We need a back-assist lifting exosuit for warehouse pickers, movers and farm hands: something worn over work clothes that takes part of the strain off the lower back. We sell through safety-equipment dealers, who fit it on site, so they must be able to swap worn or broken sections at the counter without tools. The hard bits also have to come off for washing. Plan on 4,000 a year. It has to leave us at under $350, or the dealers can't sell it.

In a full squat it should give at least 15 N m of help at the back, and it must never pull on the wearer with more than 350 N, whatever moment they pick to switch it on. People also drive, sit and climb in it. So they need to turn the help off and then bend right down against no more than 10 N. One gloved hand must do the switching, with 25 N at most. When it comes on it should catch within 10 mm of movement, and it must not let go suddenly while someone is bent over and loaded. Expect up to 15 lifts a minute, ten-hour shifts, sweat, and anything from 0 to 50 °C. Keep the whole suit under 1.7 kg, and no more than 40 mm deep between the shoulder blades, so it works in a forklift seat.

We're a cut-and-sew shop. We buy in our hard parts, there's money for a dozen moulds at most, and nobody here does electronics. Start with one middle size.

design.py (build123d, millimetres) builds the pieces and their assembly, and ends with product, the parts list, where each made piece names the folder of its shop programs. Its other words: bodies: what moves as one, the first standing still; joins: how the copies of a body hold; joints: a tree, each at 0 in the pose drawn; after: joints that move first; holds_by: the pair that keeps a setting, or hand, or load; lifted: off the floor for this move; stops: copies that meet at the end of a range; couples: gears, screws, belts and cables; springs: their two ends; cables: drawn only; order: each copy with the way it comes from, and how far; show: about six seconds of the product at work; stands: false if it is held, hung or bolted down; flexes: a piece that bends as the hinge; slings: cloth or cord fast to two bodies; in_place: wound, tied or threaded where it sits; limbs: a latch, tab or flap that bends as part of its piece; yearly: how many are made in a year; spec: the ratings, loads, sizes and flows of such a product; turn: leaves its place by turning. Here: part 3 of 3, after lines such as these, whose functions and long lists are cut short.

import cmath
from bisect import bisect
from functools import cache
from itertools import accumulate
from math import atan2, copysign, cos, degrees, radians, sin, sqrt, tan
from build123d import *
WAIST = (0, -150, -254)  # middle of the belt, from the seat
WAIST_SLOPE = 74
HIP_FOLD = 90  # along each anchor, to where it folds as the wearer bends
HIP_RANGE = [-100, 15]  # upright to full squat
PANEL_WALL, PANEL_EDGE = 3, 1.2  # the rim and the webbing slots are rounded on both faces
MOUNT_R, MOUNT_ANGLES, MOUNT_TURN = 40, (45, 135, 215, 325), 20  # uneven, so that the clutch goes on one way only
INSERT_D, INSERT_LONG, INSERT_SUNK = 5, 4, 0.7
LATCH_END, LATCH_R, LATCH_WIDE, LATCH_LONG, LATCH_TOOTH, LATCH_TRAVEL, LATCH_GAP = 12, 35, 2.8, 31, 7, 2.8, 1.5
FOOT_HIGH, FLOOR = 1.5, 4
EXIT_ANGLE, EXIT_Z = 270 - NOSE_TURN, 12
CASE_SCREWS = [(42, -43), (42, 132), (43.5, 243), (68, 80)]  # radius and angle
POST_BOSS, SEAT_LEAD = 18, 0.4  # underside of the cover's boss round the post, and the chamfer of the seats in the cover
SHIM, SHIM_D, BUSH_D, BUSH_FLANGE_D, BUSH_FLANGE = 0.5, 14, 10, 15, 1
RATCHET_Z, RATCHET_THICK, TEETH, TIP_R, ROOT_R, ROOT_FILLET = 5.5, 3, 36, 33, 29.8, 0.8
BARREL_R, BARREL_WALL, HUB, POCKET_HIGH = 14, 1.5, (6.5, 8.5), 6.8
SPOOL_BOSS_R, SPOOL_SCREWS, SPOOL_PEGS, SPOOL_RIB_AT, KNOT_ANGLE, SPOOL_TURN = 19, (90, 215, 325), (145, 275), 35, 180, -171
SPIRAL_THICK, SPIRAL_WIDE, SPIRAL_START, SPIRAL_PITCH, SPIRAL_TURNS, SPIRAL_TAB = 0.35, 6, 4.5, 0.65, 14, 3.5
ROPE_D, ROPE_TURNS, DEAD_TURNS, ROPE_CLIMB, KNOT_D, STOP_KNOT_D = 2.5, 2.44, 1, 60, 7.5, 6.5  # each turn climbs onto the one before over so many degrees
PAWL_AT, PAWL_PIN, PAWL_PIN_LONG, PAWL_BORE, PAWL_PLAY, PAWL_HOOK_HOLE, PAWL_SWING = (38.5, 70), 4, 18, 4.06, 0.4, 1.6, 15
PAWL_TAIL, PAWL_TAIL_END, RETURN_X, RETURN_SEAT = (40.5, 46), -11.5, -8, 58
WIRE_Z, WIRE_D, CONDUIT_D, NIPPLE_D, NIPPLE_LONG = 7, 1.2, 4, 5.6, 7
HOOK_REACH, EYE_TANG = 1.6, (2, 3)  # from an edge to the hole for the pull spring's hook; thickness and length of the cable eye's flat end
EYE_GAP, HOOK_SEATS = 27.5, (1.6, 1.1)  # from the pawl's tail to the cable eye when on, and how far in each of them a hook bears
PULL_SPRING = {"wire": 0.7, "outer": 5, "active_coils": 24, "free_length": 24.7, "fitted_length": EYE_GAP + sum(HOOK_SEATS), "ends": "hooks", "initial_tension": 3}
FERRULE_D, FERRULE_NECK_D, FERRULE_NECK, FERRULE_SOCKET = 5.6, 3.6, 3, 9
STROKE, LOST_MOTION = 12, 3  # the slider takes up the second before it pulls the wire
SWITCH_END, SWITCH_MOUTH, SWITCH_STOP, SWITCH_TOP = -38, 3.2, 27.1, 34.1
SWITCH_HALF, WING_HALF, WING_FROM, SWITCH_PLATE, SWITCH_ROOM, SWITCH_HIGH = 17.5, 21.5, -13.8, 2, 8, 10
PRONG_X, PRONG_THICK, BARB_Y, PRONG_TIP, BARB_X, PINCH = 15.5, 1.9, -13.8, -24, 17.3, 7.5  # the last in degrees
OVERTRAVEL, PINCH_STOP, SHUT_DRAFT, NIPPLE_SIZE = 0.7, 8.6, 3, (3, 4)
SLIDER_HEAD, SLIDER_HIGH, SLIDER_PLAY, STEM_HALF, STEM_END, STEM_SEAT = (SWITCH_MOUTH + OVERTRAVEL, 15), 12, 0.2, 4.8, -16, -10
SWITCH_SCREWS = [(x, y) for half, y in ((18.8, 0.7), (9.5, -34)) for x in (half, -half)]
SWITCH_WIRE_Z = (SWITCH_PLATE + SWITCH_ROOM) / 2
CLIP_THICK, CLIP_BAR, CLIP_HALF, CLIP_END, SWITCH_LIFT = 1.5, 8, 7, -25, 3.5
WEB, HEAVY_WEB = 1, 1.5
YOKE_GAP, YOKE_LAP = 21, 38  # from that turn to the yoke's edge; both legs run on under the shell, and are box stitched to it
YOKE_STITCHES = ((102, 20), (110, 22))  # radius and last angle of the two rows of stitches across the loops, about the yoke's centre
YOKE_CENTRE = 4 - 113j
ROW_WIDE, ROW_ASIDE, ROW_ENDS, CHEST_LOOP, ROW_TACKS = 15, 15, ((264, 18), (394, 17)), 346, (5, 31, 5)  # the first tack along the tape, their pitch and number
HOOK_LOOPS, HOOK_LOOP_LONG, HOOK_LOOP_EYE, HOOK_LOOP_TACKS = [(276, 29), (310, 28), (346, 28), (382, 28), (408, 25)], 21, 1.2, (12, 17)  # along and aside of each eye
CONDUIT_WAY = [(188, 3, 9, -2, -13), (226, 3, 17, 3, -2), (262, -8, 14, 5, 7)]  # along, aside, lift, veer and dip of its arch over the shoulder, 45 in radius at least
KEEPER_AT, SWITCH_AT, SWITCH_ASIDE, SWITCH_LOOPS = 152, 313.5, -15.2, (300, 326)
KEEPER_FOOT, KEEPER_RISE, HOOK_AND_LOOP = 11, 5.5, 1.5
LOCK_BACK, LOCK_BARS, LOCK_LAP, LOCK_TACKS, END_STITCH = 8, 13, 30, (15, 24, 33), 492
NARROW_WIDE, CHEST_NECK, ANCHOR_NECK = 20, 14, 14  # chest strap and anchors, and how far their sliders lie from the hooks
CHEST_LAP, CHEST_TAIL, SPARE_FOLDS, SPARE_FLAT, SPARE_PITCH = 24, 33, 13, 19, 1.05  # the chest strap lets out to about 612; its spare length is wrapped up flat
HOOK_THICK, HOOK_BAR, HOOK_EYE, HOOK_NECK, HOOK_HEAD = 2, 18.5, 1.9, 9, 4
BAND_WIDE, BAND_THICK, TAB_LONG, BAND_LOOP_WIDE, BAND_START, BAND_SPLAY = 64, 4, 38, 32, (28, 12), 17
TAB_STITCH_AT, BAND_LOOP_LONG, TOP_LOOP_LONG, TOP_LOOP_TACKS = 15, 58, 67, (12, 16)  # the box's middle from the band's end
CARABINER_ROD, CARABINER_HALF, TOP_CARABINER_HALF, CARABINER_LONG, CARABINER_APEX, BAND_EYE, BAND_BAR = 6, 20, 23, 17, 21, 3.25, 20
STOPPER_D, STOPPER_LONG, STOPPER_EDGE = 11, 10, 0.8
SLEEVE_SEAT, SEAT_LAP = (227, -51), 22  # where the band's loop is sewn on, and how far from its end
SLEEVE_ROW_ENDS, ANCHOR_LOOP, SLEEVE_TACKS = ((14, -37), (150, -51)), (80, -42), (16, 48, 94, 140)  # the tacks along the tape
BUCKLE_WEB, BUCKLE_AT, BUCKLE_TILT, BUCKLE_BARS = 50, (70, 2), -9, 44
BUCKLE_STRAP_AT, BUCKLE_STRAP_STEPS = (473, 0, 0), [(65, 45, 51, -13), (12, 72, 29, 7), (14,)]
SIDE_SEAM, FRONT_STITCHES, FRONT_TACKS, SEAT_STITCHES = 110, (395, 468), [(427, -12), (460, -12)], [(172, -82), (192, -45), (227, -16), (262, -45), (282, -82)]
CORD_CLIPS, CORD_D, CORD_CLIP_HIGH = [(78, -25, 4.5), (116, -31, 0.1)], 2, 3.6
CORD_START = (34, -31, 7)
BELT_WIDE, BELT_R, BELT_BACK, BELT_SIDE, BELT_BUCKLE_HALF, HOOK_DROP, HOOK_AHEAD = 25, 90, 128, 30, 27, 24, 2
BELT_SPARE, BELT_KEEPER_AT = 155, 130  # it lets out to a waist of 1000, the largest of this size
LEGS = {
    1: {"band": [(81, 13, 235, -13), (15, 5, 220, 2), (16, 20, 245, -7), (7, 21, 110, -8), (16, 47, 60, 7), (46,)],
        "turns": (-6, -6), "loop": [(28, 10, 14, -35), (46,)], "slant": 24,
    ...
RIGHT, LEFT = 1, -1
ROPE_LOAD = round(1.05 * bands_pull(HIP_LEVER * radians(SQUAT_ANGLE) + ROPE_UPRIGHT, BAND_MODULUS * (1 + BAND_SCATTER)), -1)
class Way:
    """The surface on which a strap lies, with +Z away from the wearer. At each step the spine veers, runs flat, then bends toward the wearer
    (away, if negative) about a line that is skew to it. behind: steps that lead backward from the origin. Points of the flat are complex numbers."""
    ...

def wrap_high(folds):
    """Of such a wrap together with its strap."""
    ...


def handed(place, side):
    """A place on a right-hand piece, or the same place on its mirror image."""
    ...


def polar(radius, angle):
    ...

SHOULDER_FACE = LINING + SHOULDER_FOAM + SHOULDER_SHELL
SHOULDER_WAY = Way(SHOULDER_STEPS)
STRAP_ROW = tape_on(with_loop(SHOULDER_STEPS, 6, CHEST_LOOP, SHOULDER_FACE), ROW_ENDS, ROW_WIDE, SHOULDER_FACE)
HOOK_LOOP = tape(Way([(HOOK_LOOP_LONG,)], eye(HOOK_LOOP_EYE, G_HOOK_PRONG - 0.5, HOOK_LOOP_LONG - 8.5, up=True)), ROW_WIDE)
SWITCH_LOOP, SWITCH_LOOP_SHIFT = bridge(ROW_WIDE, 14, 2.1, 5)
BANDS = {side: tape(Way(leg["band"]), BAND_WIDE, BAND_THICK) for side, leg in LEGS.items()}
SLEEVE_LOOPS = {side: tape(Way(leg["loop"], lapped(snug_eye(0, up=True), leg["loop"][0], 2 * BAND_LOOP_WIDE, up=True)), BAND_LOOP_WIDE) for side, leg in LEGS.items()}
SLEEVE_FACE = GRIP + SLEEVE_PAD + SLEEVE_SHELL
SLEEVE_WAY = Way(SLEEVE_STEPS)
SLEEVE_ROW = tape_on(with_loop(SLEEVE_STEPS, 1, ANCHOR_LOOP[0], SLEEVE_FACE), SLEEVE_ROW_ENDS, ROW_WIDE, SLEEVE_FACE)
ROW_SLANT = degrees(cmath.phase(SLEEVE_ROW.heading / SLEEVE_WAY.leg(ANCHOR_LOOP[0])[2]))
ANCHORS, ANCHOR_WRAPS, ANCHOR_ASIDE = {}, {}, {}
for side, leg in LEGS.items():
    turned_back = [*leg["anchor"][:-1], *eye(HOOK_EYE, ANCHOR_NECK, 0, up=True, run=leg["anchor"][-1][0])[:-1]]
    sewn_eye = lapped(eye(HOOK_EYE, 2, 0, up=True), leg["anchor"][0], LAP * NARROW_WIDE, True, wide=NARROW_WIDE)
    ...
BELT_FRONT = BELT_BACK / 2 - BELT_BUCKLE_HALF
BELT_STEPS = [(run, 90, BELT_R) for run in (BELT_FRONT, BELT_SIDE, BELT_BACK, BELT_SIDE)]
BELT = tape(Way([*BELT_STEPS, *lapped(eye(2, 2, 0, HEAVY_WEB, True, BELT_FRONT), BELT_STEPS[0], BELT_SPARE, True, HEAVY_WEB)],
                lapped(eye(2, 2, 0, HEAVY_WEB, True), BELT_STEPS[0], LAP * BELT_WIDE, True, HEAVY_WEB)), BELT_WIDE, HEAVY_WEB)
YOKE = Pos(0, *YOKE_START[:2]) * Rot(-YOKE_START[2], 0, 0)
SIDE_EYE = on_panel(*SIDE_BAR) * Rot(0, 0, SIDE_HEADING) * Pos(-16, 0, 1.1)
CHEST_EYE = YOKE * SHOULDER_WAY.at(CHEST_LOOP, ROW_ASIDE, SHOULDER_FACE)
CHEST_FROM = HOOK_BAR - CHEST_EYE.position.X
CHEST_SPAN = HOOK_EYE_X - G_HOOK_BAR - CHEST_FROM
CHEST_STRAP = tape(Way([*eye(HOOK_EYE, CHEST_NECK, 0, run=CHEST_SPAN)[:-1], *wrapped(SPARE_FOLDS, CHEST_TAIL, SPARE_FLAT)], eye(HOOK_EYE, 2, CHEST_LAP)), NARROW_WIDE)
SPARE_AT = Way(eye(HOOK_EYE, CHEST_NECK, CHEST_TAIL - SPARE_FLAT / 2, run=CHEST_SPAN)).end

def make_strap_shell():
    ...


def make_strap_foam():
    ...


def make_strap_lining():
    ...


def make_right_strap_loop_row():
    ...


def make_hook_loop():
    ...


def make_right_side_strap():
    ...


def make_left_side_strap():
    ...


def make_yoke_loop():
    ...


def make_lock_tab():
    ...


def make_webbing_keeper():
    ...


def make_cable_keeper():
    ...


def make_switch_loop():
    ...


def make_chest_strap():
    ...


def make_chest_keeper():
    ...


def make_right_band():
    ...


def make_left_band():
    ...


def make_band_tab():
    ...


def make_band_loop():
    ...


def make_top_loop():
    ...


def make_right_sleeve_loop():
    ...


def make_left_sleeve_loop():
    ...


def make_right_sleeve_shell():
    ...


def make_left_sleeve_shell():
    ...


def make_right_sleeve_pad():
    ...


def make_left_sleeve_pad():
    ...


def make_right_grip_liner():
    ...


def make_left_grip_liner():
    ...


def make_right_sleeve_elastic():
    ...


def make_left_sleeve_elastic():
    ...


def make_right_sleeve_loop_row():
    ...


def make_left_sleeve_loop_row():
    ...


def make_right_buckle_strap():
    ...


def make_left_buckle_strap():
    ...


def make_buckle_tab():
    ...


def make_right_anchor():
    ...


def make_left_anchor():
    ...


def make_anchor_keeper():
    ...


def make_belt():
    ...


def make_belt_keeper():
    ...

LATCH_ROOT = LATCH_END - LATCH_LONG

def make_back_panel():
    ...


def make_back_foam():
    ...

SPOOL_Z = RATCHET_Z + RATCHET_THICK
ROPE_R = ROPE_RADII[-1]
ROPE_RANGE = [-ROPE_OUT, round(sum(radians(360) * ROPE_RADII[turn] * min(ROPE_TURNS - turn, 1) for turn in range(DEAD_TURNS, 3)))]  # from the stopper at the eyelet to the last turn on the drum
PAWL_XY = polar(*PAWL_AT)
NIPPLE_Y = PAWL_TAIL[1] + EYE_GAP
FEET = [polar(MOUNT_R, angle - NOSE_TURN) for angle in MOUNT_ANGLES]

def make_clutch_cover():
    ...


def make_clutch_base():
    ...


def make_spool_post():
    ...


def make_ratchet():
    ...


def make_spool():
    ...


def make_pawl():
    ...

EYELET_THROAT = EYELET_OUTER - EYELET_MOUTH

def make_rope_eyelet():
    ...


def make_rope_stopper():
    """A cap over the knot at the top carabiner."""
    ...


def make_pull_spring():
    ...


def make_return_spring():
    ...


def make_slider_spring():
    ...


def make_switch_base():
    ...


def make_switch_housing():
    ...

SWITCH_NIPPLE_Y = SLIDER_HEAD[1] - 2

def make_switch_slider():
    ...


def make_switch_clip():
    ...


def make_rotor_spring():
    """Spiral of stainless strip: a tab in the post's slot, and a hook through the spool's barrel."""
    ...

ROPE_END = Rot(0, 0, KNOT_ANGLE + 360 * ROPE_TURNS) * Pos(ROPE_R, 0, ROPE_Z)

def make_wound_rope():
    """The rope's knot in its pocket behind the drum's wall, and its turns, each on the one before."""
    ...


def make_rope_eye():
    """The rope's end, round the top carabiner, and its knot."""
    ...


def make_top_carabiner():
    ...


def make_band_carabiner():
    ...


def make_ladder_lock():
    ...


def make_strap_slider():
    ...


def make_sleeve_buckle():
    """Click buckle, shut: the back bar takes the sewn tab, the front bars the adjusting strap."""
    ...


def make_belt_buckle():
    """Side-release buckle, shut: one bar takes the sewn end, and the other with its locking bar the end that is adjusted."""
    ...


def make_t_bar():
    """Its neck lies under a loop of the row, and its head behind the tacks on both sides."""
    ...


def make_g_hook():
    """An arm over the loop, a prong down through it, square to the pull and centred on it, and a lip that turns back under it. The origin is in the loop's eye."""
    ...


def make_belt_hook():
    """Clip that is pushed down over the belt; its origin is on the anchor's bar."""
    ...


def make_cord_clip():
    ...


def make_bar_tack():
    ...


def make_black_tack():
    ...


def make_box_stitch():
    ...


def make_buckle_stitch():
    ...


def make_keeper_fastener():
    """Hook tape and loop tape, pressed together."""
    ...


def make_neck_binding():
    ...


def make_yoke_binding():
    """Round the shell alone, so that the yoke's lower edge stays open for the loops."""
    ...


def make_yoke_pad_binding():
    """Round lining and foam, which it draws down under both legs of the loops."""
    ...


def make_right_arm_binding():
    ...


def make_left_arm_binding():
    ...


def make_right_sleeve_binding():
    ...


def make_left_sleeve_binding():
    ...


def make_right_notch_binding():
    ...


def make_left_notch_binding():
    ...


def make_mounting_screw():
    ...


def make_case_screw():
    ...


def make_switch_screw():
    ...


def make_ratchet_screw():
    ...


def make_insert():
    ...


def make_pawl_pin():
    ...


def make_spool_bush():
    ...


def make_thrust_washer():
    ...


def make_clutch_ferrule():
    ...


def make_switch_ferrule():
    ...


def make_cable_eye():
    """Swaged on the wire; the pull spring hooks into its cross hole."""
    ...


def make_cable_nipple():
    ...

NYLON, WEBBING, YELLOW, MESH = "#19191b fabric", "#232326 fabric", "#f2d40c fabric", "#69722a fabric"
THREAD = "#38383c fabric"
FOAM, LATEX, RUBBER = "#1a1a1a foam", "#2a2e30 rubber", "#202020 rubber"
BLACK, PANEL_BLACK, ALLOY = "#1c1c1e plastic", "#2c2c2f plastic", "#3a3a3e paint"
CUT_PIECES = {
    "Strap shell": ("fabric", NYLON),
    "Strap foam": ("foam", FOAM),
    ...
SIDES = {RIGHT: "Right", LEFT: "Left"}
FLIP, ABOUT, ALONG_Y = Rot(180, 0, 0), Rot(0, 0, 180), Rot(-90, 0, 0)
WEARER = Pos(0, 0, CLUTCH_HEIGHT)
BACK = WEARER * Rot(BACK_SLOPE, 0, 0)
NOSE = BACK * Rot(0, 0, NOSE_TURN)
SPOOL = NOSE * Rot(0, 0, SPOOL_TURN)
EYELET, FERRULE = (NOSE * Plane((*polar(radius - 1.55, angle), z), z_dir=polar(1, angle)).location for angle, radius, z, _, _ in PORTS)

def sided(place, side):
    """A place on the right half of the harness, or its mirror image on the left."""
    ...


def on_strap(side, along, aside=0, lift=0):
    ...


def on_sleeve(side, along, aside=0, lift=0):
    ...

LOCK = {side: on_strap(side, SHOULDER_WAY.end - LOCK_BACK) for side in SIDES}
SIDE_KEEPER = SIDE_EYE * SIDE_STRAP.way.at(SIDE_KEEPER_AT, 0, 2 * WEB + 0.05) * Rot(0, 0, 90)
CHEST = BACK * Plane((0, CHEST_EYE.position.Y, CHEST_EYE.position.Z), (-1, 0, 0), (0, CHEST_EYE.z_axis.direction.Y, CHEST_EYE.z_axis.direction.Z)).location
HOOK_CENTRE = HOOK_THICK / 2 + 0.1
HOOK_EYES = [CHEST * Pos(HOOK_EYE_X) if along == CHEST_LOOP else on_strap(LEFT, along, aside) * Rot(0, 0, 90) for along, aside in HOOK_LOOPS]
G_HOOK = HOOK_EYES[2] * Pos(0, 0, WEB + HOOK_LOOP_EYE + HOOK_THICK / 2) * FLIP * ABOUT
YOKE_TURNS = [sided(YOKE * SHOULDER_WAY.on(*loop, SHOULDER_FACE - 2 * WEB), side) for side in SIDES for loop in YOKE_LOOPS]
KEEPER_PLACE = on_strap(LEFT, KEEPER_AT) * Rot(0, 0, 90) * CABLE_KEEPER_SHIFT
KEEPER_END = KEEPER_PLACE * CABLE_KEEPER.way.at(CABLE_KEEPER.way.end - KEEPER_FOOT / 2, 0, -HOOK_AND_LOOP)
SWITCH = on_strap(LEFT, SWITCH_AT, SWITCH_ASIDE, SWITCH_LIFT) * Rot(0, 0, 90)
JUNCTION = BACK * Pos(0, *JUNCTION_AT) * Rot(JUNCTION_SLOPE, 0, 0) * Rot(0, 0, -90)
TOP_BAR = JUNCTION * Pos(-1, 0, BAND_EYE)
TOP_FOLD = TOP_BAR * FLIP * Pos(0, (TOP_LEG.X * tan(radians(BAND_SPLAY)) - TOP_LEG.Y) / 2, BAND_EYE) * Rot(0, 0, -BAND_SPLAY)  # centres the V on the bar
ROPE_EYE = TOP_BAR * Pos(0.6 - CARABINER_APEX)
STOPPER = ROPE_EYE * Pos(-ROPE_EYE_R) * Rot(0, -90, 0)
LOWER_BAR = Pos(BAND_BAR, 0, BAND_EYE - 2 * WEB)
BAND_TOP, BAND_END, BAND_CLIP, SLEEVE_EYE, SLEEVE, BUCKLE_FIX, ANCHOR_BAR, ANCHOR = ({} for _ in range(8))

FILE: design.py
for side, leg in LEGS.items():
    BAND_TOP[side] = JUNCTION * Pos(BAND_START[0], side * BAND_START[1], 2 * WEB if side == LEFT else -2 * WEB - BAND_THICK) * Rot(0, 0, side * BAND_SPLAY)
    BAND_END[side] = BAND_TOP[side] * BANDS[side].way.at(BANDS[side].way.end)
    BAND_CLIP[side] = BAND_END[side] * LOWER_BAR * Rot(0, leg["turns"][0], 0)
    SLEEVE_EYE[side] = BAND_CLIP[side] * Pos(CARABINER_LONG) * Rot(0, leg["turns"][1], 0) * Pos(0, 0, -BAND_EYE - WEB)
    SLEEVE[side] = (SLEEVE_EYE[side] * SLEEVE_LOOPS[side].way.at(SLEEVE_LOOPS[side].way.end - SEAT_LAP) * Rot(0, 0, side * (leg["slant"] - 90))
                    * handed(SLEEVE_WAY.at(*SLEEVE_SEAT, SLEEVE_FACE).inverse(), side))
    BUCKLE_FIX[side] = on_sleeve(side, *BUCKLE_AT) * Pos(-15)
    ANCHOR_BAR[side] = on_sleeve(side, *ANCHOR_LOOP) * Rot(0, 0, side * (ROW_SLANT - 90))
    ANCHOR[side] = ANCHOR_BAR[side] * Pos(HOOK_BAR, 0, HOOK_CENTRE) * Rot(0, leg["swing"], 0) * Pos(0, 0, -HOOK_EYE - WEB)
CHEST_LINE = CHEST * Pos(CHEST_FROM, 0, HOOK_CENTRE) * Rot(0, -degrees(atan2(WEB + HOOK_LOOP_EYE - HOOK_CENTRE, CHEST_SPAN)), 0)
SLIDERS = [*(ANCHOR[side] * ANCHORS[side].way.at(Way(leg["anchor"]).end - 0.4 - ANCHOR_NECK, ANCHOR_ASIDE[side], HOOK_EYE + WEB) * FLIP for side, leg in LEGS.items()),
           CHEST_LINE * Pos(CHEST_SPAN - 0.4 - CHEST_NECK) * FLIP]
CHEST_WEB = CHEST_LINE * FLIP * Pos(0, 0, HOOK_EYE)
SPARE_KEEPER = CHEST_WEB * CHEST_STRAP.way.at(SPARE_AT, 0, wrap_high(SPARE_FOLDS) - WEB - 0.07) * Rot(0, 0, 90)
ANCHOR_KEEPERS = {side: ANCHOR[side] * ANCHORS[side].way.at(ANCHOR_WRAPS[side], ANCHOR_ASIDE[side], 2 * WEB + 0.03) * Rot(0, 0, 90) for side in SIDES}

PELVIS = WEARER * Pos(WAIST) * Rot(WAIST_SLOPE, 0, 0)
BELT_MIDDLE = PELVIS * Pos(0, 0, -BELT_R - BELT_SIDE / 2) * FLIP
BELT_HOOKS = {side: PELVIS * Rot(0, 90 * side, 0) * Pos(side * HOOK_AHEAD, -HOOK_DROP, BELT_BACK / 2 + BELT_R + HEAVY_WEB + HOOK_THICK / 2) * Rot(0, 0, 90) for side in SIDES}
BELT_WEB = BELT_MIDDLE * Pos(BELT_BUCKLE_HALF)
BELT_TAIL = BELT_WEB * BELT.way.at(Way(BELT_STEPS).end + BELT_FRONT - BELT_KEEPER_AT, 0, 2 * HEAVY_WEB + 0.05) * Rot(0, 0, 90)
NUMBER = {RIGHT: 1, LEFT: 2}

# Each tack and box stitch with the copy that it lies on.
TACKS = [*((sided(YOKE * STRAP_ROW.top(ROW_TACKS[0] + k * ROW_TACKS[1]), RIGHT), "Right strap loop row-1") for k in range(ROW_TACKS[2])),
         *((SLEEVE[side] * handed(SLEEVE_ROW.top(along), side), f"{name} sleeve loop row-1") for side, name in SIDES.items() for along in SLEEVE_TACKS),
         *((LOCK[side] * Pos(-back, 0, 2 * WEB), f"Lock tab-{n}") for side, n in NUMBER.items() for back in LOCK_TACKS),
         *((on_sleeve(side, *tack), f"{name} sleeve shell-1") for side, name in SIDES.items() for tack in FRONT_TACKS),
         (KEEPER_PLACE * Pos(KEEPER_FOOT / 2, 0, WEB), "Cable keeper-1")]
BLACK_TACKS = [*((place * Pos(along, 0, 2 * WEB), f"Hook loop-{n}") for n, place in enumerate(HOOK_EYES, 1) for along in HOOK_LOOP_TACKS),
               *((JUNCTION * Pos(along, 0, WEB), "Top loop-1") for along in TOP_LOOP_TACKS)]
BOXES = [*((BAND_END[side] * Pos(-TAB_STITCH_AT, 0, BAND_THICK + WEB), f"Band tab-{n}") for side, n in NUMBER.items()),
         (BAND_TOP[RIGHT] * Pos(TAB_STITCH_AT, 0, -WEB) * FLIP, "Band tab-3"), (BAND_TOP[LEFT] * Pos(TAB_STITCH_AT, 0, BAND_THICK + WEB), "Band tab-4"),
         *((turn * Pos(YOKE_GAP + YOKE_LAP / 2, 0, WEB) * Rot(0, 0, 90), f"Yoke loop-{n}") for n, turn in enumerate(YOKE_TURNS, 1)),
         *((SLEEVE_EYE[side] * SLEEVE_LOOPS[side].way.at(SLEEVE_LOOPS[side].way.end - SEAT_LAP, 0, 2 * WEB), f"{name} sleeve loop-1") for side, name in SIDES.items())]
BUCKLE_BOXES = [(BUCKLE_FIX[side] * Pos(30, 0, 2 * HEAVY_WEB), f"Buckle tab-{n}") for side, n in NUMBER.items()]
SEWING = {"Bar tack": TACKS, "Black tack": BLACK_TACKS, "Box stitch": BOXES, "Buckle stitch": BUCKLE_BOXES}

if __name__ == "__main__":
    assembly = Compound(children=[
        BACK * make_back_panel(),  # Back panel-1
        BACK * make_back_foam(),  # Back foam-1
        BACK * YOKE * make_strap_shell(),  # Strap shell-1
        BACK * YOKE * make_strap_foam(),  # Strap foam-1
        BACK * YOKE * make_strap_lining(),  # Strap lining-1
        BACK * YOKE * make_neck_binding(),  # Neck binding-1
        BACK * YOKE * make_yoke_binding(),  # Yoke binding-1
        BACK * YOKE * make_yoke_pad_binding(),  # Yoke pad binding-1
        sided(YOKE, RIGHT) * make_right_arm_binding(),  # Right arm binding-1
        sided(YOKE, LEFT) * make_left_arm_binding(),  # Left arm binding-1
        sided(YOKE, RIGHT) * make_right_strap_loop_row(),  # Right strap loop row-1
        *[place * make_hook_loop() for place in HOOK_EYES],  # Hook loop
        *[turn * make_yoke_loop() for turn in YOKE_TURNS],  # Yoke loop
        *[LOCK[side] * ABOUT * make_lock_tab() for side in SIDES],  # Lock tab
        *[LOCK[side] * Pos(0, 0, 2 + WEB) * make_ladder_lock() for side in SIDES],  # Ladder lock
        sided(SIDE_EYE, RIGHT) * make_right_side_strap(),  # Right side strap-1
        sided(SIDE_EYE, LEFT) * make_left_side_strap(),  # Left side strap-1
        *[sided(SIDE_KEEPER, side) * make_webbing_keeper() for side in SIDES],  # Webbing keeper
        KEEPER_PLACE * make_cable_keeper(),  # Cable keeper-1
        KEEPER_END * make_keeper_fastener(),  # Keeper fastener-1
        *[on_strap(LEFT, along, SWITCH_ASIDE) * Rot(0, 0, 90) * SWITCH_LOOP_SHIFT * make_switch_loop() for along in SWITCH_LOOPS],  # Switch loop
        CHEST_WEB * make_chest_strap(),  # Chest strap-1
        SPARE_KEEPER * make_chest_keeper(),  # Chest keeper-1
        *[place * ABOUT * make_strap_slider() for place in SLIDERS],  # Strap slider
        G_HOOK * make_g_hook(),  # G-hook-1
        *[place * make_t_bar() for place in (*ANCHOR_BAR.values(), CHEST * Pos(-CHEST_EYE.position.X))],  # T-bar
        *[place * make_bar_tack() for place, _ in TACKS],  # Bar tack
        *[place * make_black_tack() for place, _ in BLACK_TACKS],  # Black tack
        *[place * make_box_stitch() for place, _ in BOXES],  # Box stitch
        *[place * make_buckle_stitch() for place, _ in BUCKLE_BOXES],  # Buckle stitch
        NOSE * make_clutch_base(),  # Clutch base-1
        NOSE * make_clutch_cover(),  # Clutch cover-1
        *[NOSE * Pos(*foot, INSERT_SUNK) * FLIP * make_insert() for foot in FEET],  # Insert
        *[NOSE * Pos(*foot, INSERT_SUNK) * make_mounting_screw() for foot in FEET],  # Mounting screw
        *[NOSE * Pos(*polar(*screw), FLOOR - 0.5) * FLIP * make_case_screw() for screw in CASE_SCREWS],  # Case screw
        SPOOL * make_spool_post(),  # Spool post-1
        *[SPOOL * Pos(0, 0, z) * make_thrust_washer() for z in (FLOOR, POST_BOSS - SHIM)],  # Thrust washer
        SPOOL * Pos(0, 0, RATCHET_Z - BUSH_FLANGE) * make_spool_bush(),  # Spool bush-1
        SPOOL * Pos(0, 0, RATCHET_Z) * make_ratchet(),  # Ratchet-1
        SPOOL * Pos(0, 0, SPOOL_Z) * make_spool(),  # Spool-1
        *[SPOOL * Pos(*polar(SPOOL_BOSS_R, angle), RATCHET_Z) * FLIP * make_ratchet_screw() for angle in SPOOL_SCREWS],  # Ratchet screw
        SPOOL * Pos(0, 0, SPOOL_Z + 0.3) * make_rotor_spring(),  # Rotor spring-1
        SPOOL * Pos(0, 0, EXIT_Z) * Rot(0, 0, KNOT_ANGLE) * make_wound_rope(),  # Wound rope-1
        NOSE * Pos(*PAWL_XY, FOOT_HIGH) * make_pawl_pin(),  # Pawl pin-1
        NOSE * Pos(*PAWL_XY, RATCHET_Z) * make_pawl(),  # Pawl-1
        NOSE * Pos(0, PAWL_TAIL[1] - HOOK_SEATS[0], WIRE_Z) * ALONG_Y * make_pull_spring(),  # Pull spring-1
        NOSE * Pos(RETURN_X, PAWL_TAIL[1], WIRE_Z) * ALONG_Y * make_return_spring(),  # Return spring-1
        NOSE * Pos(0, NIPPLE_Y, WIRE_Z) * ALONG_Y * make_cable_eye(),  # Cable eye-1
        EYELET * make_rope_eyelet(),  # Rope eyelet-1
        FERRULE * make_clutch_ferrule(),  # Clutch ferrule-1
        SWITCH * make_switch_base(),  # Switch base-1
        SWITCH * make_switch_housing(),  # Switch housing-1
        SWITCH * make_switch_slider(),  # Switch slider-1
        SWITCH * make_switch_clip(),  # Switch clip-1
        *[SWITCH * Pos(x, y, -CLIP_THICK * (y > 0)) * FLIP * make_switch_screw() for x, y in SWITCH_SCREWS],  # Switch screw
        SWITCH * Pos(0, SWITCH_END + SWITCH_PLATE, SWITCH_WIRE_Z) * ALONG_Y * make_slider_spring(),  # Slider spring-1
        SWITCH * Pos(0, SWITCH_NIPPLE_Y - NIPPLE_SIZE[1] - 0.1, SWITCH_WIRE_Z) * ALONG_Y * make_cable_nipple(),  # Cable nipple-1
        SWITCH * Pos(0, SWITCH_STOP + 2, SWITCH_WIRE_Z) * ALONG_Y * make_switch_ferrule(),  # Switch ferrule-1
        STOPPER * make_rope_stopper(),  # Rope stopper-1
        ROPE_EYE * make_rope_eye(),  # Rope eye-1
        TOP_BAR * make_top_carabiner(),  # Top carabiner-1
        BAND_TOP[RIGHT] * make_right_band(),  # Right band-1
        BAND_TOP[LEFT] * make_left_band(),  # Left band-1
        *[end * Pos(-TAB_LONG, 0, BAND_THICK) * make_band_tab() for end in (*BAND_END.values(), *(top * ABOUT for top in BAND_TOP.values()))],  # Band tab
        *[end * LOWER_BAR * ABOUT * FLIP * Pos(0, 0, BAND_EYE) * make_band_loop() for end in BAND_END.values()],  # Band loop
        TOP_FOLD * make_top_loop(),  # Top loop-1
        *[BAND_CLIP[side] * Rot(90 - 90 * side, 0, 0) * make_band_carabiner() for side in SIDES],  # Band carabiner
        SLEEVE_EYE[RIGHT] * make_right_sleeve_loop(),  # Right sleeve loop-1
        SLEEVE_EYE[LEFT] * make_left_sleeve_loop(),  # Left sleeve loop-1
        SLEEVE[RIGHT] * make_right_sleeve_shell(),  # Right sleeve shell-1
        SLEEVE[LEFT] * make_left_sleeve_shell(),  # Left sleeve shell-1
        SLEEVE[RIGHT] * make_right_sleeve_pad(),  # Right sleeve pad-1
        SLEEVE[LEFT] * make_left_sleeve_pad(),  # Left sleeve pad-1
        SLEEVE[RIGHT] * make_right_grip_liner(),  # Right grip liner-1
        SLEEVE[LEFT] * make_left_grip_liner(),  # Left grip liner-1
        SLEEVE[RIGHT] * make_right_sleeve_elastic(),  # Right sleeve elastic-1
        SLEEVE[LEFT] * make_left_sleeve_elastic(),  # Left sleeve elastic-1
        SLEEVE[RIGHT] * make_right_sleeve_binding(),  # Right sleeve binding-1
        SLEEVE[LEFT] * make_left_sleeve_binding(),  # Left sleeve binding-1
        SLEEVE[RIGHT] * make_right_notch_binding(),  # Right notch binding-1
        SLEEVE[LEFT] * make_left_notch_binding(),  # Left notch binding-1
        SLEEVE[RIGHT] * make_right_sleeve_loop_row(),  # Right sleeve loop row-1
        SLEEVE[LEFT] * make_left_sleeve_loop_row(),  # Left sleeve loop row-1
        *[BUCKLE_FIX[side] * make_buckle_tab() for side in SIDES],  # Buckle tab
        *[BUCKLE_FIX[side] * Pos(0, 0, 2 + HEAVY_WEB) * Rot(0, BUCKLE_TILT, 0) * make_sleeve_buckle() for side in SIDES],  # Sleeve buckle
        on_sleeve(RIGHT, *BUCKLE_STRAP_AT[:2]) * Rot(0, 0, RIGHT * BUCKLE_STRAP_AT[2]) * make_right_buckle_strap(),  # Right buckle strap-1
        on_sleeve(LEFT, *BUCKLE_STRAP_AT[:2]) * Rot(0, 0, LEFT * BUCKLE_STRAP_AT[2]) * make_left_buckle_strap(),  # Left buckle strap-1
        *[on_sleeve(side, *clip) * make_cord_clip() for side in SIDES for clip in CORD_CLIPS],  # Cord clip
        ANCHOR[RIGHT] * make_right_anchor(),  # Right anchor-1
        ANCHOR[LEFT] * make_left_anchor(),  # Left anchor-1
        *[ANCHOR_KEEPERS[side] * make_anchor_keeper() for side in SIDES],  # Anchor keeper
        *[BELT_HOOKS[side] * make_belt_hook() for side in SIDES],  # Belt hook
        BELT_WEB * make_belt(),  # Belt-1
        BELT_TAIL * make_belt_keeper(),  # Belt keeper-1
        BELT_MIDDLE * Pos(0, 0, 2 + HEAVY_WEB) * make_belt_buckle(),  # Belt buckle-1
    ])


# ---------------------------------------------------------------- the product

def spot(place, *point):
    return [round(v, 2) for v in (place * Pos(*point)).position]


def aim(place, *direction):
    return [round(v, 4) for v in ((place * Pos(*direction)).position - place.position).normalized()]


def via(body, place, direction, *point):
    return [body, spot(place, *point), aim(place, *direction)]


def copies(name, *numbers):
    return [f"{name}-{number}" for number in numbers or (1,)]


def made(name, material, finish, **more):
    return {name: {"folder": name.lower().replace(" ", "_"), "material": material, "finish": finish, **more}}


def bought(name, sold_as, material, finish, grams, **more):
    return {name: {"bought": sold_as, "material": material, "finish": finish, "grams": grams, **more}}


def put(names, place, direction, travel):
    return {"put": [name if name[-1].isdigit() or name[0] == "@" else f"{name}-1" for name in names], "from": aim(place, *direction), "travel": travel}


def threaded(*names):
    return {"put": list(names), "in_place": "threaded"}


def wound(*names):
    return {"put": list(names), "in_place": "wound"}


def sewn_on(*names):
    """The tacks and box stitches that lie on these copies."""
    return [f"{kind}-{number}" for kind, places in SEWING.items() for number, (_, on) in enumerate(places, 1) if on in names]


X, Y, Z, DOWN = (1, 0, 0), (0, 1, 0), (0, 0, 1), (0, 0, -1)
LATCH_SWING = round(degrees(LATCH_TRAVEL / LATCH_LONG), 1)
CABLE_TRAVEL = STROKE - LOST_MOTION
CHEST_LOOPS = {RIGHT: ["Right strap loop row-1"], LEFT: copies("Hook loop", *range(1, len(HOOK_LOOPS) + 1))}
BINDINGS = [f"{name} binding-1" for name in ("Yoke", "Neck", "Right arm", "Left arm")]


# Where webbing is sewn to a hard piece, its eye is sewn shut round that piece's bar; no stitch goes into the hard piece.
# A yoke loop's box stitch goes through both its legs and the shell.
# Ends that adjust are only threaded, and T-bars and the G-hook only hooked in: they have no join.
def strap_joins(side):
    name, n = SIDES[side], NUMBER[side]
    loops, strap = copies("Yoke loop", *range(3 * n - 2, 3 * n + 1)), f"{name} side strap-1"
    return [*([piece, "Strap shell-1", "sew"] for piece in (*CHEST_LOOPS[side], f"Lock tab-{n}", *loops, *sewn_on(*loops))), *([piece, "Back panel-1", "sew"] for piece in (*loops, strap)),
            [f"Lock tab-{n}", f"Ladder lock-{n}", "sew"], [f"Webbing keeper-{n}", strap, "sew"]]


def sleeve_joins(side):
    name, n = SIDES[side], NUMBER[side]
    shell, pad, elastic, loop, row, edge = (f"{name} sleeve {part}-1" for part in ("shell", "pad", "elastic", "loop", "loop row", "binding"))
    return [[f"{name} grip liner-1", pad, "sew"], *([piece, shell, "sew"] for piece in (pad, elastic, loop, row, edge, f"{name} notch binding-1", f"Buckle tab-{n}", f"{name} buckle strap-1")),
            [f"Buckle tab-{n}", f"Sleeve buckle-{n}", "sew"],
            *([piece, f"Band tab-{n}", "sew"] for piece in (f"Band loop-{n}", f"{name} band-1")), *([piece, f"Band tab-{n + 2}", "sew"] for piece in ("Top loop-1", f"{name} band-1")),
            *([f"{name} band-1", tab, "glue"] for tab in copies("Band tab", n, n + 2)),
            *([piece, f"Band carabiner-{n}", "linked"] for piece in (loop, f"Band loop-{n}")),
            [f"Anchor keeper-{n}", f"{name} anchor-1", "sew"], [f"Belt hook-{n}", "Belt-1", "clamp"]]


def thigh(side):
    name, n = SIDES[side], NUMBER[side]
    pieces = [*(f"{name} {part}-1" for part in ("sleeve shell", "sleeve pad", "grip liner", "sleeve elastic", "sleeve binding", "notch binding", "sleeve loop", "sleeve loop row", "buckle strap")),
              *(f"{part}-{n}" for part in ("Buckle tab", "Sleeve buckle", "T-bar", "Band carabiner", "Band loop", "Band tab")), *copies("Cord clip", 2 * n - 1, 2 * n)]
    return pieces + sewn_on(*pieces)


def strap_steps(side):
    name, n, face = SIDES[side], NUMBER[side], on_strap(side, CHEST_LOOP)
    return [put(CHEST_LOOPS[side], face, Z, 40), put(sewn_on(*CHEST_LOOPS[side]), face, Z, 20), put([f"Ladder lock-{n}"], LOCK[side], Z, 20),
            threaded(f"Lock tab-{n}"), put(sewn_on(f"Lock tab-{n}"), LOCK[side], Z, 10)]


def leg_steps(side):
    name, n, face = SIDES[side], NUMBER[side], on_sleeve(side, *ANCHOR_LOOP)
    layers = [put([f"{name} {part}"], face, (0, side, 0), 150) for part in ("grip liner", "sleeve pad", "sleeve elastic", "sleeve shell")]
    return [*layers, wound(f"{name} notch binding-1"), wound(f"{name} sleeve binding-1"), put(sewn_on(f"{name} sleeve shell-1"), on_sleeve(side, *FRONT_TACKS[0]), Z, 10),
            put([f"{name} sleeve loop"], on_sleeve(side, *SLEEVE_SEAT), Z, 20), put(sewn_on(f"{name} sleeve loop-1"), on_sleeve(side, *SLEEVE_SEAT), Z, 10),
            put([f"{name} sleeve loop row"], face, Z, 20),
            put(sewn_on(f"{name} sleeve loop row-1"), face, Z, 20), put([f"Sleeve buckle-{n}"], face, Z, 30), put([f"Buckle tab-{n}"], face, X, 60),
            put(sewn_on(f"Buckle tab-{n}"), BUCKLE_FIX[side], Z, 10), threaded(f"{name} buckle strap-1"), put([f"T-bar-{n}"], ANCHOR_BAR[side], X, 30),
            put(copies("Cord clip", 2 * n - 1, 2 * n), face, Z, 20), put([f"Belt hook-{n}"], BELT_HOOKS[side], X, 40), put([f"Strap slider-{n}"], SLIDERS[n - 1], DOWN, 20),
            threaded(f"{name} anchor-1"), wound(f"Anchor keeper-{n}")]


def band_steps(side):
    name, n = SIDES[side], NUMBER[side]
    return [put([f"{name} band"], BAND_TOP[side], (0, side, 0), 80), put([f"Band tab-{n + 2}"], BAND_TOP[side], (-1, 0, 0), 50), put([f"Band tab-{n}"], BAND_END[side], X, 50),
            put([f"Band loop-{n}"], BAND_END[side], DOWN, 20), put(sewn_on(f"Band tab-{n}"), BAND_END[side], Z, 10)]


def stitch_row(side, radius, last):
    angles = [92 - k * (92 - last) / 9 for k in range(10)]
    places = [SHOULDER_WAY.on(YOKE_CENTRE + cmath.rect(radius, radians(angle)), angle - 90, SHOULDER_FACE + 0.4) for angle in angles]
    return {"d": 0.7, "finish": YELLOW, "through": [via("harness", sided(YOKE * place, side), X, 0, 0, 0) for place in places]}


def stitches(body, finish, places):
    """A row of stitches through places on a face."""
    points = [(place * Pos(0, 0, 0.4)).position for place in places]
    ways = [(points[min(k + 1, len(points) - 1)] - points[max(k - 1, 0)]).normalized() for k in range(len(points))]
    return {"d": 0.7, "finish": finish, "through": [[body, [round(v, 2) for v in point], [round(v, 4) for v in way]] for point, way in zip(points, ways)]}


def stitching(side):
    """Across the end of the shoulder strap, twice across the sleeve's front, down its side behind the buckle, and round the seat of the band's loop."""
    leg = f"{SIDES[side].lower()} thigh"
    return [stitches("harness", YELLOW, [on_strap(side, END_STITCH, aside) for aside in range(-16, 19, 8)]),
            *(stitches(leg, YELLOW, [on_sleeve(side, along, half * k / 2) for k in range(-2, 3)]) for along, half in zip(FRONT_STITCHES, (38, 27))),
            stitches(leg, THREAD, [on_sleeve(side, SIDE_SEAM, aside) for aside in range(-24, 40, 15)]),
            stitches(leg, THREAD, [SLEEVE[side] * handed(SLEEVE_WAY.on(point, 0, SLEEVE_FACE), side) for point in SLEEVE_WAY.edge(SEAT_STITCHES)[::5]])]


BOWDEN = [via("harness", on_strap(LEFT, *place) * Rot(0, 0, veer) * Rot(0, dip, 0), X, 0, 0, 0) for *place, veer, dip in ((KEEPER_AT, 0, 3, 0, 0), *CONDUIT_WAY)]
CONDUIT = [via("clutch", FERRULE, Z, 0, 0, FERRULE_NECK / 2 + 2), *BOWDEN, via("harness", SWITCH, (0, -1, 0), 0, SWITCH_STOP + 3.5, SWITCH_WIRE_Z)]

product = {
    "name": "Back-assist lifting exosuit",
    "yearly": 4000,
    "pieces": {
        **{key: piece for name, (material, finish) in CUT_PIECES.items() for key, piece in made(name, material, finish).items()},
        **made("Back panel", "PA6", PANEL_BLACK),
        **made("Back foam", "foam", FOAM),
        **made("Clutch base", "PA6-GF30", BLACK),
        **made("Clutch cover", "PA6-GF30", BLACK),
        **made("Spool post", "stainless steel 303", "stainless steel"),
        **made("Ratchet", "stainless steel 420", "stainless steel"),
        **made("Spool", "acetal (POM)", "#e8e6df plastic"),
        **made("Pawl", "stainless steel 420", "stainless steel"),
        **made("Rope eyelet", "stainless steel 303", "blackened steel"),
        **made("Rope stopper", "TPE", RUBBER),
        **made("Pull spring", "stainless steel 304", "stainless steel"),
        **made("Return spring", "stainless steel 304", "stainless steel"),
        **made("Slider spring", "stainless steel 304", "stainless steel"),
        **made("Switch base", "PA6", BLACK),
        **made("Switch housing", "PA6", BLACK),
        **made("Switch slider", "acetal (POM)", PANEL_BLACK),
        **made("Switch clip", "acetal (POM)", BLACK),
        "Insert": {"bought": f"INSERT M4x{INSERT_LONG}"},
        "Case screw": {"bought": "TAPPING 2.9x9.5"},
        "Switch screw": {"bought": "TAPPING 2.2x8"},
        "Pawl pin": {"bought": f"ISO2338 {PAWL_PIN}x{PAWL_PIN_LONG}", "material": "stainless steel 303", "finish": "stainless steel"},
        **bought("Mounting screw", "low-head shoulder screw 5 x 4, thread M4 x 4, with locking patch", "stainless steel 304", "stainless steel", 1.7,
                 threads=[{"male": True, "d": 4, "pitch": 0.7, "from": [0, 0, 0], "to": [0, 0, INSERT_LONG]}]),
        **bought("Ratchet screw", "countersunk screw for plastics 3 x 10", "stainless steel 304", "stainless steel", 0.6,
                 threads=[{"male": True, "d": 3, "pitch": -1.34, "from": [0, 0, -1.5], "to": [0, 0, -10]}]),
        **bought("Spool bush", "flanged polymer plain bearing 8 x 10 x 4", "acetal (POM)", "#6b6b66 plastic", 0.3),
        **bought("Thrust washer", "polymer thrust washer 8 x 14 x 0.5", "acetal (POM)", "#6b6b66 plastic", 0.1),
        **bought("Rotor spring", "spiral power spring, stainless strip 6 x 0.35, 0.18 N m", "stainless spring steel 301", "stainless steel", 13, flexible=True),
        # Wound rope, Rope eye and the line between them are one length of bought rope
        **bought("Wound rope", "braided rope 2.5 mm, polyester on UHMWPE, 2.5 kN", "fabric", WEBBING, 2.4),
        **bought("Rope eye", "knotted eye of the 2.5 mm braided rope", "fabric", WEBBING, 0.3),
        **bought("Cable eye", "swaged eye for 1.2 mm control wire", "brass C260", "brass", 1),
        **bought("Cable nipple", "swaged nipple 3 x 4 for 1.2 mm control wire", "brass C260", "brass", 0.2),
        **bought("Clutch ferrule", "grooved ferrule, crimped on 4 mm conduit", "brass C260", ALLOY, 1.3),
        **bought("Switch ferrule", "barbed ferrule 5 x 10, crimped on 4 mm conduit", "brass C260", ALLOY, 0.6),
        **bought("Top carabiner", "triangular wire-gate carabiner for 38 mm webbing, 1.5 kN", "aluminium 7075-T6", ALLOY, 8),
        **bought("Band carabiner", "flat wire-gate carabiner for 32 mm webbing, 1.5 kN", "aluminium 7075-T6", ALLOY, 8),
        **bought("Ladder lock", "ladder lock for 25 mm webbing", "acetal (POM)", BLACK, 5),
        **bought("Strap slider", "slide adjuster for 20 mm webbing", "acetal (POM)", BLACK, 3),
        **bought("T-bar", "T-bar for 20 mm webbing", "aluminium 6061-T6", ALLOY, 3.2),
        **bought("G-hook", "G-hook for 20 mm webbing and a 15 mm loop", "aluminium 6061-T6", ALLOY, 3),
        **bought("Sleeve buckle", "click buckle for 50 mm webbing", "acetal (POM)", PANEL_BLACK, 30),
        **bought("Belt buckle", "adjustable side-release buckle for 25 mm webbing", "acetal (POM)", BLACK, 13),
        **bought("Belt hook", "belt clip for 20 mm webbing", "acetal (POM)", BLACK, 6),
        **bought("Cord clip", "end clip for 2 mm cord", "acetal (POM)", "#8a8a8c plastic", 0.5),
        **bought("Keeper fastener", "sew-on hook-and-loop tape 20 mm, both halves", "fabric", WEBBING, 0.2),
        # Binding tape and thread come off the roll through the sewing machine; each run, tack or box is drawn as one piece
        **bought("Neck binding", "stretch binding tape 20 mm, nylon", "fabric", WEBBING, 6),
        **bought("Yoke binding", "stretch binding tape 13 mm, nylon", "fabric", WEBBING, 0.9),
        **bought("Yoke pad binding", "stretch binding tape 20 mm, nylon", "fabric", WEBBING, 1.3),
        **{key: piece for name in SIDES.values() for key, piece in (bought(f"{name} arm binding", "stretch binding tape 20 mm, mesh", "fabric", MESH, 2.5)
                                                                    | bought(f"{name} sleeve binding", "stretch binding tape 20 mm, nylon", "fabric", WEBBING, 5.5)
                                                                    | bought(f"{name} notch binding", "stretch binding tape 13 mm, nylon", "fabric", WEBBING, 0.8)).items()},
        **bought("Bar tack", "bar tack of polyester sewing thread", "fabric", YELLOW, 0.02),
        **bought("Black tack", "bar tack of black polyester sewing thread", "fabric", THREAD, 0.02),
        **bought("Box stitch", "box stitch 20 x 28 of polyester sewing thread", "fabric", THREAD, 0.07),
        **bought("Buckle stitch", "box stitch 26 x 40 of polyester sewing thread", "fabric", THREAD, 0.1),
    },
    "bodies": {
        "harness": ["Back panel-1"],
        "clutch": ["Clutch base-1", "Clutch cover-1", "Spool post-1", "Pawl pin-1", "Rope eyelet-1", "Clutch ferrule-1", *copies("Thrust washer", 1, 2),
                   *(copy for name in ("Insert", "Mounting screw", "Case screw") for copy in copies(name, 1, 2, 3, 4))],
        "spool": ["Spool-1", "Ratchet-1", "Spool bush-1", "Wound rope-1", *copies("Ratchet screw", 1, 2, 3)],
        "pawl": ["Pawl-1"],
        "cable end": ["Cable eye-1"],
        "slider": ["Switch slider-1", "Cable nipple-1"],
        "junction": ["Rope stopper-1", "Rope eye-1", "Top carabiner-1", "Top loop-1", *copies("Band tab", 3, 4), *sewn_on("Top loop-1", *copies("Band tab", 3, 4)), "Right band-1", "Left band-1"],
        "right thigh": thigh(RIGHT),
        "left thigh": thigh(LEFT),
    },
    "joins": [
        ["Back foam-1", "Back panel-1", "glue"], *([piece, "Strap foam-1", "sew"] for piece in ("Strap shell-1", "Strap lining-1")), ["Yoke pad binding-1", "Strap lining-1", "sew"],
        *(join for side in SIDES for join in strap_joins(side) + sleeve_joins(side)),
        *([stitch, on, "sew"] for on in dict.fromkeys(on for places in SEWING.values() for _, on in places) for stitch in sewn_on(on)),
        # The cable keeper is tacked down at one end. At the other, one half of its fastener is sewn to it and one to the strap.
        *([piece, "Strap shell-1", "sew"] for piece in (*BINDINGS, "Cable keeper-1", "Keeper fastener-1", *copies("Switch loop", 1, 2))), ["Keeper fastener-1", "Cable keeper-1", "sew"],
        ["Chest keeper-1", "Chest strap-1", "sew"], ["Belt keeper-1", "Belt-1", "sew"],
        # The post is knurled and pressed; the inserts are set hot
        *([piece, "Clutch base-1", "press"] for piece in ("Spool post-1", *copies("Insert", 1, 2, 3, 4))),
        ["Spool bush-1", "Ratchet-1", "press"], ["Switch ferrule-1", "Switch base-1", "press"],
        ["Rope eye-1", "Top carabiner-1", "tie"], ["Top loop-1", "Top carabiner-1", "linked"],
    ],
    "limbs": [
        *({"name": f"{SIDES[side].lower()} button", "of": "Switch slider-1", "box": list(zip(sorted((side * (PRONG_X - PRONG_THICK - 0.5), side * (BARB_X + 0.5))), (PRONG_TIP - 1, SLIDER_HEAD[0] - 0.1), (0, SWITCH_ROOM))),
           "at": spot(SWITCH, side * (PRONG_X - PRONG_THICK / 2), SLIDER_HEAD[0], SWITCH_WIRE_Z), "axis": aim(SWITCH, 0, 0, -side), "range": [0, PINCH]} for side in SIDES),
        {"name": "mount latch", "of": "Back panel-1", "box": [[LATCH_ROOT + 0.5, -LATCH_R - 0.5, -10], [LATCH_END + 0.5, LATCH_WIDE + 0.5 - LATCH_R, FLOOR]],
         "at": spot(BACK, LATCH_ROOT, LATCH_WIDE / 2 - LATCH_R, -PANEL_WALL / 2), "axis": aim(BACK, *Z), "range": [0, LATCH_SWING]},
    ],

    "joints": [
        {"name": "mount", "type": "hinge", "on": "harness", "moves": "clutch", "at": spot(BACK, 0, 0, 0), "axis": aim(BACK, *Z), "range": [-MOUNT_TURN, 0], "after": {"mount latch": LATCH_SWING},
         "holds_by": ["Back panel-1", "Clutch base-1"]},
        {"name": "switch", "type": "slide", "on": "harness", "moves": "slider", "at": spot(SWITCH, 0, 0, SWITCH_WIRE_Z), "axis": aim(SWITCH, *Y), "range": [0, STROKE],
         "after": {"right button": PINCH, "left button": PINCH}, "holds_by": ["Switch slider-1", "Switch housing-1"]},
        {"name": "cable", "type": "slide", "on": "clutch", "moves": "cable end", "at": spot(NOSE, 0, NIPPLE_Y, WIRE_Z), "axis": aim(NOSE, 0, -1, 0), "range": [0, CABLE_TRAVEL]},
        {"name": "pawl", "type": "hinge", "on": "clutch", "moves": "pawl", "at": spot(NOSE, *PAWL_XY, WIRE_Z), "axis": aim(NOSE, *Z), "range": [0, PAWL_SWING]},
        {"name": "spool", "type": "hinge", "on": "clutch", "moves": "spool", "at": spot(NOSE, 0, 0, SPOOL_Z), "axis": aim(NOSE, *Z)},
        # The junction hangs between rope and bands and has no guide. The bands and the rotor spring move it while the pawl is out, the pawl holds it while it is in,
        # and its travel runs from the stopper to the last turn, behind which the knot holds the rope
        {"name": "rope", "type": "slide", "on": "harness", "moves": "junction", "at": spot(STOPPER, 0, 0, 0), "axis": aim(JUNCTION, *X), "range": ROPE_RANGE,
         "after": {"right button": PINCH, "left button": PINCH, "switch": STROKE}, "holds_by": "load"},
        # The suit has no hinge at the hips: these two are the wearer's own, who carries it clear of the floor; the anchors and the bands only follow them.
        *({"name": f"{name.lower()} hip", "type": "hinge", "on": "harness", "moves": f"{name.lower()} thigh", "at": spot(ANCHOR[side] * ANCHORS[side].way.at(HIP_FOLD), 0, 0, 0),
           "axis": [1, -0.2 * side, -0.1 * side], "range": HIP_RANGE, "flexes": f"{name} anchor-1", "holds_by": "load", "lifted": True} for side, name in SIDES.items()),
    ],
    "stops": [{"joint": "switch", "at": STROKE, "between": ["Switch slider-1", "Switch base-1"]}, {"joint": "pawl", "at": PAWL_SWING, "between": ["Pawl-1", "Clutch base-1"]}],
    # Switching on, the slider takes up 3 mm of lost motion, turns the pawl through the next 3.7, and stretches the pull spring by the rest. The ratios are the means
    # The spool's ratio is that of the outer turn of rope, on which it locks in use
    "couples": [{"follows": "cable", "drive": "switch", "ratio": CABLE_TRAVEL / STROKE, "cable": True},
                {"follows": "pawl", "drive": "cable", "ratio": PAWL_SWING / CABLE_TRAVEL, "cable": True},
                {"follows": "spool", "drive": "rope", "ratio": round(degrees(1 / ROPE_R), 3), "cable": True}],
    "slings": [[f"{name} band-1", "junction", f"{name.lower()} thigh"] for name in SIDES.values()],
    "springs": [
        {"copy": "Pull spring-1", "from": ["pawl", spot(NOSE, 0, PAWL_TAIL[1] - HOOK_SEATS[0], WIRE_Z)], "to": ["cable end", spot(NOSE, 0, NIPPLE_Y + HOOK_SEATS[1], WIRE_Z)]},
        {"copy": "Return spring-1", "from": ["pawl", spot(NOSE, RETURN_X, PAWL_TAIL[1], WIRE_Z)], "to": ["clutch", spot(NOSE, RETURN_X, RETURN_SEAT, WIRE_Z)]},
        {"copy": "Slider spring-1", "from": ["harness", spot(SWITCH, 0, SWITCH_END + SWITCH_PLATE, SWITCH_WIRE_Z)], "to": ["slider", spot(SWITCH, 0, STEM_SEAT, SWITCH_WIRE_Z)]},
        {"copy": "Rotor spring-1", "from": ["clutch", spot(SPOOL, SPIRAL_START - SPIRAL_TAB, 0, SPOOL_Z + 4)], "to": ["spool", spot(SPOOL, BARREL_R + 1, 0, SPOOL_Z + 4)]},
    ],
    # The suit has no supply, motor or sensor: its only lines are the rope, the Bowden cable, two pull cords and rows of stitches.
    "cables": [
        *(stitch_row(side, *row) for side in SIDES for row in YOKE_STITCHES), *stitching(RIGHT), *stitching(LEFT),
        *(stitches("harness", YELLOW, [place * HOOK_LOOP.way.at(HOOK_LOOP.way.start + run, ROW_WIDE / 2 - 1) for run in range(1, 22, 4)]) for place in HOOK_EYES),
        {"d": ROPE_D, "finish": WEBBING, "through": [via("spool", SPOOL * Pos(0, 0, SPOOL_Z) * ROPE_END, Y, 0, 0, 0), via("clutch", EYELET, Z, 0, 0, EYELET_THROAT),
                                                     via("junction", STOPPER, DOWN, 0, 0, STOPPER_LONG), via("junction", STOPPER, DOWN, 0, 0, KNOT_D - 1)]},
        {"d": PULL_SPRING["wire"], "finish": "stainless steel",  # the hooks of the pull spring
         "through": [via("pawl", NOSE, Y, 0, PAWL_TAIL[1] - HOOK_REACH, SPOOL_Z + 0.3), via("pawl", NOSE, Y, 0, PAWL_TAIL[1] + 2, WIRE_Z + 1),
                     via("cable end", NOSE, Y, 0, NIPPLE_Y + HOOK_REACH, WIRE_Z + 1.2)]},
        *({"d": CORD_D, "finish": "#77787a fabric",  # the pull cords that loosen the sleeves
           "through": [via(f"{name.lower()} thigh", on_sleeve(side, *CORD_START), X, 0, 0, 0),
                       *(via(f"{name.lower()} thigh", on_sleeve(side, *clip), X, x, 0, CORD_CLIP_HIGH / 2) for clip in CORD_CLIPS for x in (-8, 8))]} for side, name in SIDES.items()),
        {"d": CONDUIT_D, "finish": BLACK, "through": CONDUIT},
        {"d": WIRE_D, "finish": "stainless steel", "through": [via("cable end", NOSE, Y, 0, NIPPLE_Y + NIPPLE_LONG - 3, WIRE_Z), *CONDUIT,
                                                               via("slider", SWITCH, (0, -1, 0), 0, SWITCH_NIPPLE_Y - 3, SWITCH_WIRE_Z)]},
    ],
    "order": [
        put(["Back panel"], BACK, Z, 20), put(["Back foam"], BACK, DOWN, 40),
        {"group": "straps", "steps": [*(put([f"Strap {layer}"], BACK * YOKE, Z, 40) for layer in ("lining", "foam")), wound("Yoke pad binding-1"),
                                      put(["Strap shell"], BACK * YOKE, Z, 40), *(wound(tape_run) for tape_run in BINDINGS), *strap_steps(RIGHT), *strap_steps(LEFT)]},
        put(["@straps"], BACK, Y, 60), threaded(*copies("Yoke loop", *range(1, 7))), threaded(*sewn_on(*copies("Yoke loop", *range(1, 7)))),
        threaded("Right side strap-1", "Left side strap-1"), wound(*copies("Webbing keeper", 1, 2)),
        put(["Keeper fastener"], KEEPER_PLACE, Z, 10), put(["Cable keeper"], KEEPER_PLACE, Z, 20), put(sewn_on("Cable keeper-1"), KEEPER_PLACE, Z, 10),
        put(copies("Switch loop", 1, 2), SWITCH, Z, 20),
        put(["T-bar-3"], CHEST, X, 30), put(["G-hook"], CHEST, Y, 30), put(["Strap slider-3"], CHEST, Z, 20), threaded("Chest strap-1"),
        wound("Chest keeper-1"),
        {"group": "clutch", "steps": [
            put(["Clutch base"], NOSE, Z, 10), put(copies("Insert", 1, 2, 3, 4), NOSE, DOWN, 10), put(["Spool post", "Pawl pin"], NOSE, Z, 20), put(["Thrust washer", "Pawl"], NOSE, Z, 25),
            {"group": "reel", "steps": [put(["Spool"], NOSE, Z, 10), put(["Rotor spring"], NOSE, DOWN, 15), wound("Wound rope-1"),
                                        put(["Ratchet"], NOSE, DOWN, 10), put(["Spool bush", *copies("Ratchet screw", 1, 2, 3)], NOSE, DOWN, 15)]},
            put(["@reel"], NOSE, Z, 25), put(["Thrust washer-2", "Cable eye", "Rope eyelet", "Clutch ferrule"], NOSE, Z, 20),
            # The rope is led through eyelet and stopper and tied off first. Then the reel is wound up three turns, and the stopper holds them against the eyelet while the cover goes on.
            put(["Rope stopper"], STOPPER, DOWN, 20), put(["Top carabiner"], JUNCTION, Z, 20), {"put": ["Rope eye-1"], "in_place": "tied"},
            put(["Pull spring", "Return spring"], NOSE, Z, 20),
            put(["Clutch cover"], NOSE, Z, 25), put(copies("Case screw", 1, 2, 3, 4) + copies("Mounting screw", 1, 2, 3, 4), NOSE, DOWN, 15)]},
        {**put(["@clutch"], BACK, Z, 15), "turn": {"at": spot(BACK, 0, 0, 0), "axis": aim(BACK, *Z), "angle": -MOUNT_TURN}},
        # The switch is built in its upturned housing, which holds both seats and the channel of the spring; the base goes on last, over its ribs.
        {"group": "switch", "steps": [
            put(["Switch housing"], SWITCH, Z, 10), put(["Switch slider"], SWITCH, DOWN, 15), put(["Slider spring", "Cable nipple"], SWITCH, DOWN, 10),
            put(["Switch base"], SWITCH, DOWN, 15), put(["Switch ferrule"], SWITCH, Y, 15), put(["Switch clip"], SWITCH, DOWN, 10), put(copies("Switch screw", 1, 2, 3, 4), SWITCH, DOWN, 12)]},
        {"put": ["@switch"], "path": [[round(24 * v, 2) for v in aim(SWITCH, *Y)], [round(30 * v, 2) for v in aim(SWITCH, *Z)]]},
        # Each band's top is boxed to its own end of the top loop while that lies flat; then the loop is folded, tacked shut and clipped into the carabiner.
        *band_steps(RIGHT), *band_steps(LEFT), threaded("Top loop-1"), threaded(*sewn_on("Top loop-1", *copies("Band tab", 3, 4))),
        put(["Belt buckle"], BELT_MIDDLE, Z, 20), threaded("Belt-1"), wound("Belt keeper-1"), *leg_steps(RIGHT), *leg_steps(LEFT),
        *(put([f"Band carabiner-{n}"], BAND_CLIP[side], (0, side, 0), 45) for side, n in NUMBER.items()),
    ],
    "show": [
        {"move": {"right hip": -25, "left hip": -25}, "seconds": 1.2},
        {"move": {"right button": PINCH, "left button": PINCH}, "seconds": 0.3},
        {"move": {"switch": STROKE}, "seconds": 0.4},
        {"move": {"rope": -25, "right hip": -28, "left hip": -28}, "seconds": 0.6},
        {"move": {"rope": 80, "right hip": 15, "left hip": 15}, "seconds": 1.3},
        {"move": {"rope": 0, "right hip": -25, "left hip": -25}, "seconds": 1},
        {"move": {"switch": 0}, "seconds": 0.4},
        {"move": {"right button": 0, "left button": 0}, "seconds": 0.2},
        {"move": {"right hip": 0, "left hip": 0}, "seconds": 1},
    ],
    "stands": False,
    "spec": {"grams": 1430, "celsius": [0, 50], "loads": [{"joint": "rope", "newtons": ROPE_LOAD}, {"joint": "spool", "newton_metres": round(ROPE_LOAD * ROPE_R / 1000, 1)}, {"joint": "switch", "newtons": 25}],
             "work": [{"drive": "switch", "by": "finger", "out": "pawl", "travel": PAWL_SWING}]},
}
